Subject: Hand snips for our roofing and ductwork crews

Hello,

Our crews trim steel flashing and duct on site, and tire with the simple snips they carry now. We want one-hand, compound-leverage tin snips for straight cuts and left-hand curves in mild steel up to 1.2 mm thick. We expect to take 20,000 a year.

The thickest sheet should need no more than 160 N of squeeze at the middle of the cut. The snips must also survive a full 400 N grip when the jaws jam on something hard. Each bite should cut at least 25 mm, and the tips should open at least 12 mm to go over a seam. They should open by themselves, with at least 3 N at the grip throughout. Shut, the handles must leave 10 mm for a gloved finger.

They live in a belt pouch, so they can be no longer than 265 mm shut and no heavier than 550 g. They must stay shut in the pouch, and a thumb must be able to free them. They get rained on and dropped among offcuts, so they should be easy to spot. As the blades wear, the fitter should be able to readjust them with the 13 mm spanner he already has.

The works cost should stay under 9 euros. The maker is a hand-tool works. Its tool room builds only plain two-part dies, with no sliding parts, and it can spare two people for assembly.

Please send us a design we can take to the works.

Regards,
Purchasing, site equipment

## Design

**What the sheet and the hand ask**

Shearing 1.2 mm mild steel between edges that cross at 20 degrees takes about ½ × 1.2² × 320 MPa / tan 20° = 630 N. The strip must also be bent out of the way, so I design for 1,000 N at mid-edge, 35 mm from the blade pivot. The other load case is the jam: 400 N on the handles with something hard at the back of the cut.

**Why one pair of levers is too long**

With a single pivot, 1,000 N at 35 mm and 160 N of squeeze need a 219 mm hand lever. Add 50 mm of jaw and 27 mm of handle behind the hand's centre, and the tool is 296 mm long. The pouch allows 265 mm.

So the leverage comes in two stages. Two short blades cross on a bolt. Two handles turn on their own rivet, 30 mm behind the bolt when shut, and each is pinned to one blade's tail. The tail pins lie 59 mm behind the bolt and 15 mm either side of the centre line. With the hand 130 mm behind the handle rivet, the ratio near closure is 130/29 × 59/35 = 7.6 at mid-edge. That is the lowest ratio of the stroke there, and 1,000 N then takes 132 N before friction.

**Opening against reach**

Each handle swings 21 degrees, which turns each blade 9.4 degrees and parts the tips by about 15 mm. A wider opening would move the point where the edges cross nearer the bolt and lengthen the bite, but it would spread the handles too far for many hands. At this opening they cross about 24 mm from the bolt, which leaves about 29 mm of edge to cut with.

The handle rivet moves 4 mm toward the bolt as the tool shuts. The blade tails therefore curve round it, and their inner edges stay 10.5 mm from the centre line beside it.

**Blades that cross the cutting plane**

Each boss lies on one side of the cutting plane, but each tail must sit centrally in its handle or it would twist it. Flat plate can't do both without a bend, so the blades are drop forged in 42CrMo4. They lie flat in a plain die, with 5 degrees of draft. The boss is 6.5 mm thick and the tail's end 10 mm. Holes and thread are machined before hardening to 56 HRC. After plating, the faces that work and the bolt's bores are ground.

**Keeping the edges together**

Sheet pushes the blades apart sideways, and a gap folds it instead of cutting it. Holding the gap by tolerances alone would mean matching every thickness in the joint. Instead, each jaw has a slight set: from 18 mm ahead of the bolt its land rises toward the other blade, by 0.04 mm at the tip. The jaws spring as they close and the edges rub where they cross. The inner face behind the 3.5 mm land is hollowed by 0.4 mm, so little has to be ground.

A fitter sets the rub with the bolt. Two people working 15 hours a day between them, on about 90 tools, have 10 minutes for each; whether the setting fits into that must be timed.

**The bolt**

A rivet here would be cheaper but couldn't be readjusted. The bolt has a 13 mm hexagon, screws into the far blade and is locked by a thin M8 x 1 nut, also 13 mm across flats. Only the near blade turns on it. Tightening the nut drags the bolt round with about the torque at which its thread in the far blade gives way, so a plain bolt could need a second spanner to hold it. A nylon locking patch on that part of the thread adds to its grip.

In the jam, wide open, the tails carry 400 × 130/21.7 = 2.4 kN each. The cut sees 2.4 × 55.8/24 = 5.6 kN, so the bolt carries 8 kN. That load must not fall on the thread. The ground 8.97 mm shank runs through the near blade and 2.5 mm into a close counterbore in the far one. Shear in it is 8,000/63 = 127 MPa. Bending is higher: I estimate 650 MPa at the thread, against 940 MPa yield for class 10.9. This is to be tested.

**Handles from sheet**

Solid forged handles of the same outline would add about 100 mm² of section over 130 mm of grip, or about 100 g each, and take the tool to some 700 g. Pressed channels in 2 mm C45 are lighter and cheaper, and their two walls hold each tail pin on both sides. The channel is 15 mm wide outside and 11 mm inside. At the most stressed part of the grip, about 80 mm behind the rivet, 400 N gives 20 N·m and about 180 MPa.

The upper handle's ears step outward over the lower handle's flat ones. Outward steps leave no undercut, so a plain die can form them. Holes are pierced after forming, so that they line up. The handles are then hardened, tempered and powder coated red.

**Pins, return and latch**

Screws and locknuts at the three handle joints would double the pieces there, and nobody needs to adjust those joints. The cost aim therefore decides for cold-headed rivets, peened over. A step in each rivet takes the peening, so the joint stays free. The weakest section in shear is the tenon at a tail pin: 1,200 N/17 mm² = 71 MPa.

A torsion spring in 1.8 mm wire sits round the handle rivet, between the ears, where it can't catch on offcuts. A sleeve carries its coil. Its legs hook behind small lugs on the tails and push them apart. The same lugs meet when the tool is shut and hold the handles about 17 mm apart. Opening ends when the front edges of the channels land on the tails.

The latch is a strip that swings on the lower tail rivet and hooks the upper one. The spring pulls that rivet into the notch, behind a 0.7 mm lip. A wave washer keeps the latch where the thumb leaves it. Washer and nut are bought.

**Order of assembly**

1. Oil the blades, bolt them together, set the rub and lock the nut.
2. Lay the spring on its sleeve in the lower handle, slide the upper handle over, and fit and peen the handle rivet.
3. Push the blade tails in against the spring legs.
4. Fit the upper tail rivet, then the washer, latch and lower tail rivet. Peen both and make a test cut.

**Check against the brief**

- **1.2 mm sheet, straight and to the left:** to be tested. Thick sheet belongs in the rear half of the edge, because the slim tips spread more.
- **160 N at mid-cut:** 132 N before friction, plus up to 5 N for the return spring; to be tested. The same 1,000 N at the tips would take about 197 N.
- **400 N jam:** to be tested, the bolt first.
- **Bite of 25 mm:** met in thin sheet, about 29 mm; to be tested in the thickest, because it stops about 3 mm ahead of the crossing, which leaves about 26 mm, and the tips spread. The ground edge is longer, but its rear part is already past the crossing when the jaws are wide open.
- **Tips open 12 mm:** met, about 15 mm.
- **3 N return:** missed. Before friction the spring gives 5.0 N shut but 2.6 N open, and the rubbing edges take part of that. More preload would push the wire, already at about 1,135 MPa before curvature, nearer its limit. Before release the spring must therefore get both more preload and a stronger grade of wire, worked out once the drag of the edges has been measured; each newton gained is added to the squeeze.
- **10 mm between handles:** met, about 17 mm along the grip.
- **265 mm long:** met, 238 mm.
- **550 g:** met, at 500 g.
- **Held shut, freed by thumb:** met at rest. A squeeze of a little over 5 N lets the thumb swing the hook off, so knocks and a tight pouch are to be tested.
- **13 mm spanner:** to be tested. It fits bolt and nut, and the locking patch is there to hold the bolt while the one spanner tightens the nut. Whether it does, when new and after repeated settings, is to be tested.
- **Rain:** partly met. Handles, bolt and latch are coated, but the ground blade faces are bare and the spring, sleeve, rivets and washer only blackened, so these need oil.
- **Easy to spot:** met, red handles.
- **Plain dies, two people:** met by the shapes; the assembly time is to be tested.
- **9 euros:** not costed; the works must price pieces, dies and assembly before release. Pressed handles, headed rivets and a rub set by hand serve it.

Two weak spots remain. Wide open, the handles measure about 135 mm over their backs where the hand would sit 130 mm behind the rivet, so a small hand must start nearer the rivet. This stays open: you must tell us what span your crews can grip, and if it is less, the handles' shape or swing must be changed to suit. Smooth edges crossing at 20 degrees or more may let oily sheet creep forward at the tips. That needs trial cuts before release; if it creeps, one edge must be serrated, which isn't in the model.

The model still has the spring without the added preload and stronger wire.

design.py (build123d, millimetres) builds the pieces and their assembly, and ends with product, the parts list, where each made piece names the folder of its shop programs. Its other words: bodies: what moves as one, the first standing still; joins: how the copies of a body hold; joints: a tree, each at 0 in the pose drawn; after: joints that move first; holds_by: the pair that keeps a setting, or hand, or load; flexible: thin and springy; stops: copies that meet at the end of a range; loops: pins that close a linkage; springs: their two ends; order: each copy with the way it comes from, and how far; show: about six seconds of the product at work; stands: false if it is held, hung or bolted down; set: formed after fitting; yearly: how many are made in a year; spec: the ratings, loads, sizes and flows of such a product.

FILE: design.py
"""Compound-leverage tin snips, left-cutting, 240 mm."""
from math import asin, atan2, cos, degrees, hypot, radians, sin, sqrt, tan

from build123d import *


# Linkage, shut: the bolt at the origin, x toward the handles. Outlines are lists of corners (x, y, radius).
HINGE_X = 30  # handle rivet
PIN_X, PIN_Y = 59, 15  # tail rivets
HALF_OPEN = 21  # each handle's swing

# Blades, each drawn about the bolt with its inner face on z = 0 and its tail toward -y
BLADE_T = 6.5
TIP_X, TIP_T, TIP_R, TAPER_X = -50, 3.5, 1.4, -12
LOBE_T, LOBE_R = 10, 7  # the tail's end inside the handle
LUG_T, LUG_W, LUG_X, LUG_R, ROOT_R = 4, 5.5, 56, 1.5, 0.5  # the lugs' milled ends meet when the jaws are shut
PARTING, DRAFT, BLADE_R, STEP_R = 1, 5, 0.8, 1.5
FACE_STOCK, GRIND_STOCK, FOOT_R, GRIND_END = 1, 0.2, 1, 1.5  # inner face: forged, milled, then ground to just short of the pad
LAND, RIDE_R, RELIEF = 3.5, 11, 0.4  # the inner face is hollow between the edge's land and the boss
SET, SET_X = 0.04, -18  # from there to its tip each land rises toward the other, so the jaws spring and the edges rub where they cross
NEAR_SEAT, FAR_SEAT = (17, 0.5), (14, 3.5)  # diameter and height of the machined seats under the bolt's flange and the nut
PAD_AT, PAD_ANGLE, PAD_SLOPE = (10.5, -18.5), 60, 70  # step up to the pad on the inner side
STEP_AT, STEP_ANGLE, STEP_SLOPE = (24, -10.5), -42, 55  # step down to the lobe
BEVEL, BEVEL_TILT = 70, 10  # the edges' wedge angle, and the part of it that the grinding fixture gives
EDGE_L, HEEL_R, RUN_OUT = 40, 4, -65
NEAR_EDGE = ((TIP_X, 13.8), -24.5, 1.6)  # where it starts, its slope, how far it bows
FAR_EDGE = ((TIP_X, -15.2), 16, 0.7)
NEAR_JAW = [(-12, -4.2, 6), (-35, 4.1, 90), (TIP_X, 13.3, TIP_R), (TIP_X, 16, TIP_R), (8, 13.6, 11)]
FAR_JAW = [(-11, -4.4, 5), (-34, -12, 200), (TIP_X, -16, TIP_R), (TIP_X, -13.5, TIP_R), (-33, 4.5, 58), (7, 16, 11)]
TAIL = [(20.5, -10.5, 4), (36, -10.5, 30), (PIN_X + LOBE_R, -7.2, LOBE_R), (PIN_X + LOBE_R, -21, 5), (44, -26.9, 10), (17, -26.5, 66)]

# Handles, each drawn about the handle rivet with its back toward +y
SHEET, WIDTH, BACK_R, DEPTH = 2, 15, 6, 25
EAR_R, EAR_ANGLE, EAR_L, CROOK_R = 9.5, 38, 32, 8
EAR_PLAY, JOGGLE_R, JOGGLE_L, JOGGLE_BEND = 0.5, 16, 3.5, 3  # the upper handle's far ear steps out like its near one
MOUTH = [(17.5, 25, 0), (19, 34, 0)]  # its two inside corners land on the blade's tail when the jaws are wide open
UPPER_BACK = [(-15, 39, 0), (81, 19.5, 100), (123, 20.5, 90), (156.5, 6, 8), (166, -15, 0)]  # both ends curl in, so they are round and full
LOWER_BACK = [(-15, 37.5, 0), (76, 23, 30), (85, 20.7, 15), (92, 22, 15), (102.5, 20, 15), (113, 25.5, 12), (124.5, 24.5, 15),
              (137, 31.3, 15), (144.5, 32.8, 10), (150, 37.5, 7), (165, 31.5, 0)]
UPPER_RIM = [(162, 34, 0), (162, 5, 0), (152.5, 1.5, 10), (122, 10.5, 70), (80, 8, 200), (15, 7.7, 0)]
LOWER_RIM = [(155.5, 44, 0), (152.5, 28.2, 10), (133, 19.3, 100), (95, 8.8, 50), (58, 10.5, 200), (15, 7.8, 0)]

# Rivets
HINGE_HEAD_D, TAIL_HEAD_D, SHOULDER_D, RIVET_HEAD_H, HEAD_R = 9, 10, 8, 2, 0.6
RIVET_D, PIN_HOLE, WALL_PLAY = 6.5, 6.7, 0.15  # case-hardened shanks, greased, in holes kept free of the coat
TENON_D, PEEN_D, PEEN_H, PEEN_R = 4.5, 7, 1.3, 1  # the soft tenon swells in the far wall and grips it against a step, so the joint stays free
CATCH_PLAY = 0.8  # over the latch, under the catch rivet's head

# Pivot bolt and lock nut: M8 x 1, for a 13 mm spanner; the bolt has a nylon locking patch where its thread sits in the far blade
HEX_AF, HEAD_H, HEX_TURN, FLANGE_D, FLANGE_H, FLANGE_RISE = 13, 6.5, 15, 18, 1, 0.7
BOLT_D, BOLT_PITCH, BOLT_L, POINT, NUT_H = 8, 1, 23, 0.6, 4
TAKE_UP = 0.4  # spare thread, to set the rub of the edges and take up wear
BORE, BORE_PLAY, END_PLAY = 9, 0.03, 0.01  # the near blade turns on a ground shank
PILOT, PILOT_BORE = 2.5, 8.98  # the shank runs on into a close seat in the far blade, which takes the cutting load off the thread
NECK_R, CHAMFER = 0.3, 0.4  # under the flange, and at the mouth of the near blade's bore

# Latch, drawn about its eye with the hook toward +y
LATCH_T, EYE_R, EYE_D = 1.5, 6.7, 8.2
NOTCH_D, NOTCH_Y, LIP_Y, LIP_R = 10, 30.3, 34.6, 1
LATCH_BODY = [(-EYE_R, -EYE_R, EYE_R), (-EYE_R, 2, 6), (-2.5, 12, 25), (-4, 28, 0), (-5.5, 37, 8), (-1, 43, 4), (5, 42.5, 5),
              (11.5, 30.5, 12), (2, 16, 22), (EYE_R, 2, 6), (EYE_R, -EYE_R, EYE_R)]
LATCH_LEAN, LATCH_ON, LATCH_BACK = 14, 15.8, -248.5  # as it stands; its swing onto the catch rivet, and the other way round to the ear
WASHER_D, WASHER_HOLE, WASHER_T = 16, 8.4, 0.5  # DIN 137 M8 wave washer, drawn flat
WASHER_GAP = 0.8  # squeezed to this by the rivet's shoulder, it keeps the latch where the thumb leaves it

# Return spring and the sleeve that carries its coil
WIRE, COIL_D, COIL_PITCH, TURNS, PRELOAD = 1.8, 16.5, 1.9, 4, 45  # its legs press the lobes apart
HOOK_R, HOOK_ANGLE = 3.6, 14  # each leg hooks round the lug and lies across its lobe, so far behind the lobe's crest
SLEEVE_D, SLEEVE_L = 13, 10.4

# Worked out, wide open
PIN = (PIN_X - HINGE_X, PIN_Y)
HANDLE_LINK, BLADE_LINK = hypot(*PIN), hypot(PIN_X, PIN_Y)
PIN_ANGLE = degrees(atan2(PIN[1], PIN[0])) + HALF_OPEN
SPREAD = HANDLE_LINK * sin(radians(PIN_ANGLE))
BLADE_OPEN = degrees(asin(SPREAD / BLADE_LINK) - atan2(PIN_Y, PIN_X))
BOLT_TO_HINGE = sqrt(BLADE_LINK**2 - SPREAD**2) - HANDLE_LINK * cos(radians(PIN_ANGLE))
JOGGLE = SHEET + EAR_PLAY
HEX_R = HEX_AF / sqrt(3)
NEAR_T, FAR_T = BLADE_T + NEAR_SEAT[1], BLADE_T + FAR_SEAT[1]
SHANK_L = END_PLAY + NEAR_T + PILOT
RUN_ON = POINT + BOLT_PITCH  # from the shank's end to the full thread
COUNTERBORE = PILOT + RUN_ON + TAKE_UP
HOOK = Vector(PIN) + Vector(0, -LOBE_R - WIRE / 2).rotate(Axis.Z, HOOK_ANGLE)
LEG = sqrt(HOOK.length**2 - (COIL_D / 2) ** 2)
LEG_ANGLE = HALF_OPEN + degrees(atan2(HOOK.Y, HOOK.X) - atan2(COIL_D / 2, LEG))
WIND = 360 * TURNS + 180 - 2 * LEG_ANGLE
COIL_H = COIL_PITCH * WIND / 360

UP, DOWN = (Align.CENTER, Align.CENTER, Align.MIN), (Align.CENTER, Align.CENTER, Align.MAX)
PAST = 90  # a cut that runs right through


def line(corners, close=False):
    """Straight lines joined by tangent arcs."""
    with BuildLine(mode=Mode.PRIVATE) as path:
        FilletPolyline([c[:2] for c in corners], radius=[c[2] for c in (corners if close else corners[1:-1])], close=close)
    return path.wire()


def outline(corners):
    face = Face(line(corners, close=True))
    return face if face.normal_at().Z > 0 else -face


def drafted(face, z0, z1, angle):
    """The outline as it is at z0, leaning in by the angle on its way to z1."""
    with BuildPart(mode=Mode.PRIVATE) as prism:
        extrude(Pos(0, 0, z0) * face, z1 - z0, dir=(0, 0, 1))
        draft(prism.faces().filter_by(Plane.XY, reverse=True), Plane((0, 0, z0), z_dir=(0, 0, z1 - z0)), angle)
    return prism.part


def across(at, angle):
    """The upright plane square to a step that runs through that point at that angle."""
    return Plane((*at, 0), x_dir=Vector(0, -1).rotate(Axis.Z, angle), z_dir=Vector(-1, 0).rotate(Axis.Z, angle))


def edge_path(edge):
    """The cutting edge about its chord: a bow from the tip to the heel, where the bevel runs out."""
    bow, out = edge[2], Vector(EDGE_L / 2, 0).rotate(Axis.Z, RUN_OUT - edge[1])
    return [(-0.1 * EDGE_L, 0.4 * bow, 0), (EDGE_L / 2, -2 * bow, round(0.09 * EDGE_L**2 / bow)), (EDGE_L, 0, HEEL_R), (EDGE_L + out.X, out.Y, 0)]


def edge_place(edge):
    return Pos(*edge[0]) * Rot(0, 0, edge[1])


def bevel_place(edge):
    """The edge in its grinding fixture, with the wheel's foot clear under the land."""
    return Pos(0, 0, -GRIND_STOCK) * edge_place(edge) * Rot(BEVEL_TILT, 0, 0)


def forged_blade(jaw, edge, seat):
    """A blade as it leaves the die, with stock on its inner face, its seat, its edge and its lug."""
    clear = BLADE_T + 3
    lug = [(LUG_X + s * LUG_W / 2, y, LUG_R) for s, y in ((-1, -PIN_Y), (1, -PIN_Y), (1, FACE_STOCK), (-1, FACE_STOCK))]
    pad_run = (BLADE_T - FACE_STOCK) / tan(radians(PAD_SLOPE))
    step_run = (BLADE_T - LOBE_T / 2) / tan(radians(STEP_SLOPE))
    land = [(x, y + LAND, r) for x, y, r in edge_path(edge)[:2]] + [(EDGE_L + RIDE_R, LAND + edge[2], 0)]
    with BuildPart() as forging:
        for s in (1, -1):
            add(drafted(outline(jaw + TAIL), PARTING, s * BLADE_T, DRAFT))
        with BuildSketch(Plane.XZ):  # the jaw thins toward its tip
            with BuildLine():
                slope = TangentArc((TAPER_X, BLADE_T), (TIP_X - 1, TIP_T), tangent=(-1, 0))
                Polyline(slope @ 1, (TIP_X - 1, clear), (TAPER_X, clear), slope @ 0)
            make_face()
        extrude(amount=PAST, both=True, mode=Mode.SUBTRACT)
        with BuildSketch(across(PAD_AT, PAD_ANGLE)):  # inner face, up to the pad
            add(outline([(-PAST, -FACE_STOCK, 0), (0, -FACE_STOCK, STEP_R), (pad_run, -BLADE_T, STEP_R), (5, -BLADE_T, 0), (5, -clear, 0), (-PAST, -clear, 0)]))
        extrude(amount=PAST, both=True, mode=Mode.SUBTRACT)
        with BuildSketch(across(STEP_AT, STEP_ANGLE).offset(STEP_R)):  # both sides step down to the lobe
            step = [(1, BLADE_T, 0), (0, BLADE_T, STEP_R), (-step_run, LOBE_T / 2, STEP_R), (-PAST, LOBE_T / 2, 0), (-PAST, clear, 0), (1, clear, 0)]
            add(outline(step))
            mirror(about=Plane.XZ)
        extrude(amount=-PAST, mode=Mode.SUBTRACT)
        fillet([forging.edges().filter_by_position(Axis.Z, z - 0.01, z + 0.01).sort_by(Axis.X)[-1] for z in (LOBE_T / 2, -LOBE_T / 2)], BLADE_R)
        for s in (1, -1):
            add(drafted(outline(lug), PARTING, s * LUG_T / 2, DRAFT))
        root = Vector(LUG_X, LOBE_R - PIN_Y)
        fillet(forging.edges().filter_by(lambda e: all((Vector(v) - root).length < LUG_T for v in e.vertices())), ROOT_R)
        with BuildSketch(Plane.XZ):  # the seat
            rim, top = seat[0] / 2, BLADE_T + seat[1] + FACE_STOCK
            foot = rim + (top - BLADE_T) * tan(radians(DRAFT))
            add(outline([(0, PARTING, 0), (0, top, 0), (rim, top, BLADE_R), (foot, BLADE_T, BLADE_R), (foot + BLADE_R, BLADE_T - 0.1, 0), (foot, PARTING, 0)]))
        revolve(axis=Axis.Z)
        with BuildSketch(mode=Mode.PRIVATE) as hollow:
            add(edge_place(edge) * outline(land + [(land[-1][0], PAST, 0), (land[0][0], PAST, 0)]))
            Circle(RIDE_R, mode=Mode.SUBTRACT)
        add(drafted(hollow.face(), RELIEF, -FACE_STOCK, -3 * DRAFT), mode=Mode.SUBTRACT)
    return forging.part


def blade(jaw, edge, seat, tapped):
    path = edge_path(edge)
    wheel = outline(path + [(path[0][0], path[-1][1], 0)])
    with BuildPart() as ground:
        add(forged_blade(jaw, edge, seat))
        with BuildPart(mode=Mode.SUBTRACT):  # inner face
            with BuildSketch(across(PAD_AT, PAD_ANGLE)):
                add(outline([(-PAST, 0, 0), (-GRIND_END, 0, 0), (-GRIND_END, -GRIND_STOCK, 0), (0, -GRIND_STOCK, FOOT_R), (0, -BLADE_T, 0), (-PAST, -BLADE_T, 0)]))
            extrude(amount=PAST, both=True)
            with BuildSketch(Plane.XZ):  # the set stays standing
                Polygon((SET_X, 0), (2 * TIP_X - SET_X, 0), (2 * TIP_X - SET_X, -2 * SET), align=None)
            extrude(amount=PAST, both=True, mode=Mode.SUBTRACT)
        with Locations((0, 0, BLADE_T + seat[1])):
            Cylinder(seat[0], FACE_STOCK, align=UP, mode=Mode.SUBTRACT)
        add(bevel_place(edge) * drafted(wheel, 0, BLADE_T + 1, BEVEL - BEVEL_TILT - 90), mode=Mode.SUBTRACT)
        with Locations((LUG_X, 0)):  # the lug's end
            Box(2 * LUG_W, 2 * FACE_STOCK, 2 * LUG_T, align=(Align.CENTER, Align.MIN, Align.CENTER), mode=Mode.SUBTRACT)
        if tapped:
            with Locations(Plane.XY.reverse()):
                CounterBoreHole(BOLT_D / 2, PILOT_BORE / 2, COUNTERBORE)
        else:
            with Locations((0, 0, NEAR_T)):
                CounterSinkHole(BORE / 2, BORE / 2 + CHAMFER, counter_sink_angle=90)
        with Locations((PIN_X, -PIN_Y)):
            Hole(PIN_HOLE / 2)
    return ground.part


def make_near_blade():
    return blade(NEAR_JAW, NEAR_EDGE, NEAR_SEAT, tapped=False)


def make_far_blade():
    return blade(FAR_JAW, FAR_EDGE, FAR_SEAT, tapped=True)  # counterbored and tapped for the bolt


def channel(back, inset):
    """All that lies within a handle's outside (inset 0) or its inside (inset SHEET)."""
    with BuildPart() as body:
        with BuildSketch():
            add(outline(back + [(back[-1][0], -DEPTH, 0), (back[0][0], -DEPTH, 0)]))
            offset(amount=-inset, kind=Kind.INTERSECTION)
        extrude(amount=WIDTH / 2 - inset, both=True)
        fillet([e for e in body.edges() if e.center().Y > 0 and e.bounding_box().size.X > 0.01], BACK_R - inset)
    return body.part


def joggle(inset):
    """Half the section through the upper handle's stepped ears, outside or inside."""
    wall, shift = WIDTH / 2 - inset, inset * tan(atan2(JOGGLE, JOGGLE_L) / 2)
    top, foot = JOGGLE_R - shift, JOGGLE_R + JOGGLE_L - shift
    side = [(0, wall + JOGGLE, 0), (top, wall + JOGGLE, JOGGLE_BEND + SHEET - inset), (foot, wall, JOGGLE_BEND + inset), (foot + SHEET, wall, 0)]
    return Plane.XZ * outline(side + [(x, -z, r) for x, z, r in side[::-1]])


def handle_plan(rim):
    """A wall's trimmed outline, with its ear."""
    with BuildSketch() as plan:
        add(outline(MOUTH + rim))
        SlotCenterPoint((EAR_L / 2, 0), (0, 0), 2 * EAR_R, rotation=EAR_ANGLE)
        fillet(plan.vertices().sort_by_distance(PIN)[0], CROOK_R)
    return plan.sketch


def wall_holes(upper):
    """(x, y, z on the outside, diameter). A rivet's tenon goes through the outermost far wall; the lower handle is drawn far side up."""
    wall, shank, tenon = WIDTH / 2, RIVET_D + WALL_PLAY, TENON_D + WALL_PLAY
    if upper:
        return [(0, 0, wall + JOGGLE, shank), (0, 0, -wall - JOGGLE, tenon), (*PIN, wall, shank), (*PIN, -wall, tenon)]
    return [(0, 0, -wall, shank), (0, 0, wall, shank), (*PIN, -wall, shank), (*PIN, wall, tenon)]


def handle(back, rim, upper):
    with BuildPart() as pressing:
        for inset, mode in ((0, Mode.ADD), (SHEET, Mode.SUBTRACT)):
            add(channel(back, inset), mode=mode)
            if upper:
                revolve(joggle(inset), Axis.Z, mode=mode)
        extrude(handle_plan(rim), WIDTH, both=True, mode=Mode.INTERSECT)
        for x, y, z, size in wall_holes(upper):
            with Locations((x, y, z)):
                Cylinder(size / 2, 3 * SHEET, mode=Mode.SUBTRACT)
    return pressing.part


def make_upper_handle():
    return handle(UPPER_BACK, UPPER_RIM, upper=True)


def make_lower_handle():
    return handle(LOWER_BACK, LOWER_RIM, upper=False)


def rivet(head, grip, tail, shoulder=0):
    """z = 0 lies on the near wall, and the head stands off on its shoulder. With a tail, the rivet before it is peened."""
    with BuildPart() as pin:
        with Locations((0, 0, shoulder)):
            Cylinder(head / 2, RIVET_HEAD_H, align=UP)
        fillet(pin.edges().sort_by(Axis.Z)[-1], HEAD_R)
        if shoulder:
            Cylinder(SHOULDER_D / 2, shoulder, align=UP)
        Cylinder(RIVET_D / 2, grip - SHEET, align=DOWN)
        if tail:
            Cylinder(TENON_D / 2, grip + tail, align=DOWN)
            chamfer(pin.edges().sort_by(Axis.Z)[0], POINT)
        else:
            Cylinder((TENON_D + WALL_PLAY) / 2, grip, align=DOWN)
            with Locations((0, 0, -grip)):
                Cylinder(PEEN_D / 2, PEEN_H, align=DOWN)
            fillet(pin.edges().sort_by(Axis.Z)[0], PEEN_R)
    return pin.part


def make_handle_rivet(tail=0):
    return rivet(HINGE_HEAD_D, WIDTH + 2 * JOGGLE, tail)


def make_latch_rivet(tail=0):
    return rivet(TAIL_HEAD_D, WIDTH, tail, WASHER_GAP + LATCH_T)


def make_catch_rivet(tail=0):
    return rivet(TAIL_HEAD_D, WIDTH, tail, WASHER_GAP + LATCH_T + CATCH_PLAY)


def hexagon(height):
    """Spanner flats, their corners chamfered on top."""
    with BuildPart(mode=Mode.PRIVATE) as flats:
        with BuildSketch():
            RegularPolygon(HEX_R, 6)
        extrude(amount=height)
        Cone(HEX_AF / 2 + height / tan(radians(30)), HEX_AF / 2 - 0.05, height, align=UP, mode=Mode.INTERSECT)
    return flats.part


def make_pivot_bolt():
    """z = 0 is the underside of the flange."""
    thread, shank, seat = BOLT_D / 2, (BORE - BORE_PLAY) / 2, FLANGE_H + FLANGE_RISE
    with BuildPart() as bolt:
        add(hexagon(HEAD_H))
        with BuildSketch(Plane.XZ):
            Polygon((0, -BOLT_L), (thread - POINT, -BOLT_L), (thread, POINT - BOLT_L), (thread, -SHANK_L - POINT), (shank, -SHANK_L), (shank, 0),
                    (FLANGE_D / 2, 0), (FLANGE_D / 2, FLANGE_H), (HEX_R + 0.1, seat), (0, seat), align=None)
        revolve(axis=Axis.Z)
        fillet(bolt.edges().filter_by_position(Axis.Z, -0.01, 0.01).sort_by(SortBy.LENGTH)[0], NECK_R)
    return bolt.part


def make_lock_nut():
    with BuildPart() as nut:
        add(hexagon(NUT_H))
        Hole(BOLT_D / 2)
    return nut.part


def make_latch():
    with BuildPart() as latch:
        with BuildSketch() as plan:
            add(outline(LATCH_BODY))
            with Locations((0, NOTCH_Y)):
                Circle(NOTCH_D / 2, mode=Mode.SUBTRACT)
            with Locations((0, LIP_Y)):  # the mouth is lower than the seat, so the lip keeps the rivet in
                Rectangle(NOTCH_D, LIP_Y - NOTCH_Y + NOTCH_D / 2, align=(Align.MAX, Align.MAX), mode=Mode.SUBTRACT)
            fillet(plan.vertices().filter_by(lambda v: v.X < -NOTCH_D / 3 and abs(v.Y - NOTCH_Y) < NOTCH_D / 2 + 0.1), LIP_R)
            Circle(EYE_D / 2, mode=Mode.SUBTRACT)
        extrude(amount=LATCH_T)
    return latch.part


def ring(outside, bore, height):
    with BuildPart() as part:
        Cylinder(outside / 2, height, align=UP)
        Hole(bore / 2)
    return part.part


def make_wave_washer():
    return ring(WASHER_D, WASHER_HOLE, WASHER_T)


def make_sleeve():
    return ring(SLEEVE_D, PIN_HOLE, SLEEVE_L)


def leg_point(side, along, hook=0):
    """A point of the spring's upper (1) or lower (-1) leg: so far along it, and so far across on its hook."""
    return Vector(along, side * COIL_D / 2, side * (hook - COIL_H / 2)).rotate(Axis.Z, side * LEG_ANGLE)


def make_spring():
    with BuildPart() as spring:
        with BuildLine() as coil:
            add(Rot(0, 0, 90 + LEG_ANGLE) * Edge.make_helix(COIL_PITCH, COIL_H, COIL_D / 2, (0, 0, -COIL_H / 2)))
        with BuildSketch(Plane(leg_point(1, 0), z_dir=leg_point(1, 0) - leg_point(1, LEG))):
            Circle(WIRE / 2)
        sweep(path=coil.line, is_frenet=True)
        for side, end in zip((1, -1), spring.faces().filter_by(GeomType.PLANE).sort_by(Axis.Z)):
            with BuildLine() as leg:
                FilletPolyline(leg_point(side, 0), leg_point(side, LEG), leg_point(side, LEG, COIL_H), radius=HOOK_R)
            sweep(end, leg.line)
    return spring.part


# Places: the lower handle lies level, with the handle rivet above the origin
HINGE_Z = 36.5
FLIP = Rot(180, 0, 0)
LOWER = Pos(0, 0, HINGE_Z) * Rot(90, 0, 0)
MIDDLE = LOWER * Rot(0, 0, HALF_OPEN)
UPPER = MIDDLE * Rot(0, 0, HALF_OPEN)
BOLT = MIDDLE * Pos(-BOLT_TO_HINGE, 0)
CATCH = UPPER * Pos(PIN[0], PIN[1], WIDTH / 2)
EYE = LOWER * Pos(PIN[0], -PIN[1], WIDTH / 2)

if __name__ == "__main__":
    assembly = Compound(children=[
        LOWER * FLIP * make_lower_handle(),  # Lower handle-1
        UPPER * make_upper_handle(),  # Upper handle-1
        BOLT * Rot(0, 0, -BLADE_OPEN) * make_near_blade(),  # Near blade-1
        BOLT * Rot(0, 0, BLADE_OPEN) * FLIP * make_far_blade(),  # Far blade-1
        BOLT * Pos(0, 0, NEAR_T + END_PLAY) * Rot(0, 0, HEX_TURN) * make_pivot_bolt(),  # Pivot bolt-1
        BOLT * FLIP * Pos(0, 0, FAR_T) * make_lock_nut(),  # Lock nut-1
        LOWER * Pos(0, 0, WIDTH / 2 + JOGGLE) * make_handle_rivet(),  # Handle rivet-1
        LOWER * Pos(0, 0, -SLEEVE_L / 2) * make_sleeve(),  # Sleeve-1
        MIDDLE * make_spring(),  # Spring-1
        CATCH * make_catch_rivet(),  # Catch rivet-1
        EYE * make_latch_rivet(),  # Latch rivet-1
        EYE * Pos(0, 0, (WASHER_GAP - WASHER_T) / 2) * make_wave_washer(),  # Wave washer-1
        EYE * Pos(0, 0, WASHER_GAP) * Rot(0, 0, -LATCH_LEAN) * make_latch(),  # Latch-1
    ])

BLADE_STEEL = "alloy steel 42CrMo4"
HANDLE_STEEL, LATCH_STEEL, BOLT_STEEL, RIVET_STEEL = "steel C45", "spring steel", "bolt steel 23MnB4", "cold-heading steel C10C"
RED, BLACK = "#e0424e paint", "blackened steel"
NEAR, FAR, ABOVE = [0, -1, 0], [0, 1, 0], [0, 0, 1]
SHUT = 2 * HALF_OPEN

product = {
    "name": "Compound-leverage tin snips",
    "yearly": 20000,
    "pieces": {
        "Lower handle": {"folder": "lower_handle", "material": HANDLE_STEEL, "finish": RED},
        "Upper handle": {"folder": "upper_handle", "material": HANDLE_STEEL, "finish": RED},
        "Near blade": {"folder": "near_blade", "material": BLADE_STEEL, "finish": "nickel"},
        "Far blade": {"folder": "far_blade", "material": BLADE_STEEL, "finish": "nickel",
                      "threads": [{"male": False, "d": BOLT_D, "pitch": BOLT_PITCH, "from": [0, 0, COUNTERBORE], "to": [0, 0, FAR_T]}]},
        "Pivot bolt": {"folder": "pivot_bolt", "material": BOLT_STEEL, "finish": "zinc steel",
                       "threads": [{"male": True, "d": BOLT_D, "pitch": BOLT_PITCH, "from": [0, 0, -SHANK_L - RUN_ON], "to": [0, 0, -BOLT_L]}]},
        "Lock nut": {"bought": "ISO8675 M8x1 thin nut", "finish": "zinc steel", "material": "steel",
                     "threads": [{"male": False, "d": BOLT_D, "pitch": BOLT_PITCH, "from": [0, 0, 0], "to": [0, 0, NUT_H]}]},
        "Handle rivet": {"folder": "handle_rivet", "material": RIVET_STEEL, "finish": BLACK, "set": True},
        "Catch rivet": {"folder": "catch_rivet", "material": RIVET_STEEL, "finish": BLACK, "set": True},
        "Latch rivet": {"folder": "latch_rivet", "material": RIVET_STEEL, "finish": BLACK, "set": True},
        "Sleeve": {"folder": "sleeve", "material": RIVET_STEEL, "finish": BLACK},
        "Spring": {"folder": "spring", "material": "spring steel", "finish": BLACK, "flexible": True},  # its long legs follow the lobes
        "Wave washer": {"bought": "DIN137 M8", "finish": BLACK},
        "Latch": {"folder": "latch", "material": LATCH_STEEL, "finish": "nickel"},
    },
    "bodies": {
        "lower handle": ["Lower handle-1", "Latch rivet-1", "Wave washer-1", "Sleeve-1"],  # the sleeve turns freely on the handle rivet
        "upper handle": ["Upper handle-1", "Handle rivet-1", "Catch rivet-1"],
        "near blade": ["Near blade-1"],
        "far blade": ["Far blade-1", "Pivot bolt-1", "Lock nut-1"],  # the bolt is turned until the edges rub and the jaws still spring open, then locked by the nut; drawn as set
        "latch": ["Latch-1"],
    },
    "joins": [["Handle rivet-1", "Upper handle-1", "stake"], ["Catch rivet-1", "Upper handle-1", "stake"], ["Latch rivet-1", "Lower handle-1", "stake"]],
    "joints": [
        {"name": "squeeze", "type": "hinge", "on": "lower handle", "moves": "upper handle", "at": LOWER.position, "axis": FAR, "range": [0, SHUT],
         "holds_by": ["Latch-1", "Catch rivet-1"]},  # only when shut and hooked; else the spring opens it
        {"name": "tail", "type": "hinge", "on": "lower handle", "moves": "near blade", "at": EYE.position, "axis": FAR, "range": [0, HALF_OPEN - BLADE_OPEN]},
        {"name": "jaws", "type": "hinge", "on": "near blade", "moves": "far blade", "at": BOLT.position, "axis": FAR, "range": [0, 2 * BLADE_OPEN]},
        {"name": "latch", "type": "hinge", "on": "lower handle", "moves": "latch", "at": EYE.position, "axis": NEAR, "range": [LATCH_BACK, LATCH_ON],
         "after": {"squeeze": SHUT}, "holds_by": ["Wave washer-1", "Latch-1"]},  # it swings at any opening, but hooks only when shut
    ],
    "loops": [{"between": ["far blade", "upper handle"], "at": CATCH.position, "axis": FAR}],
    "stops": [
        {"joint": "squeeze", "at": 0, "between": ["Upper handle-1", "Far blade-1"]},
        {"joint": "squeeze", "at": 0, "between": ["Lower handle-1", "Near blade-1"]},
        {"joint": "squeeze", "at": SHUT, "between": ["Near blade-1", "Far blade-1"]},
        {"joint": "latch", "at": LATCH_BACK, "between": ["Latch-1", "Upper handle-1"]},
        {"joint": "latch", "at": LATCH_ON, "between": ["Latch-1", "Catch rivet-1"]},
    ],
    "springs": [{"copy": "Spring-1", "from": ["near blade", (MIDDLE * Pos(leg_point(-1, LEG, HOOK_R))).position],
                 "to": ["far blade", (MIDDLE * Pos(leg_point(1, LEG, HOOK_R))).position]}],
    "order": [
        {"put": ["Lower handle-1"]},
        {"group": "coil", "steps": [{"put": ["Spring-1"]}, {"put": ["Sleeve-1"], "from": NEAR, "travel": 15}]},
        {"put": ["@coil"], "from": ABOVE, "travel": 40},
        {"put": ["Upper handle-1"], "from": ABOVE, "travel": 40},
        {"put": ["Handle rivet-1"], "from": NEAR, "travel": 30},
        {"group": "blades", "steps": [
            {"put": ["Far blade-1"]},
            {"put": ["Near blade-1"], "from": NEAR, "travel": 20},
            {"put": ["Pivot bolt-1"], "from": NEAR, "travel": 25},
            {"put": ["Lock nut-1"], "from": FAR, "travel": 15}]},
        {"put": ["@blades"], "from": Vector(-1, 0, 0).rotate(Axis.Y, -HALF_OPEN), "travel": 60},  # the lobes wind the spring's legs in as they enter
        {"put": ["Catch rivet-1"], "from": NEAR, "travel": 25},
        {"put": ["Wave washer-1"], "from": NEAR, "travel": 10},
        {"put": ["Latch-1"], "from": NEAR, "travel": 10},
        {"put": ["Latch rivet-1"], "from": NEAR, "travel": 30},
    ],
    "show": [
        {"move": {"squeeze": SHUT}, "seconds": 1},
        {"move": {"squeeze": 0}, "seconds": 0.7},
        {"move": {"squeeze": SHUT}, "seconds": 1},
        {"move": {"latch": LATCH_ON}, "seconds": 0.7},
        {"move": {"squeeze": SHUT - 2.3}, "seconds": 0.6},
        {"move": {"squeeze": SHUT}, "seconds": 0.5},
        {"move": {"latch": 0}, "seconds": 0.7},
        {"move": {"squeeze": 0}, "seconds": 0.8},
    ],
    "stands": False,
    "spec": {
        "grams": 500,
        "loads": [{"joint": "squeeze", "newtons": 400}],  # a hand's full grip
        "work": [{"drive": "squeeze", "by": "hand", "out": "jaws", "travel": 18, "newtons": 1000 * 35}],
    },
}
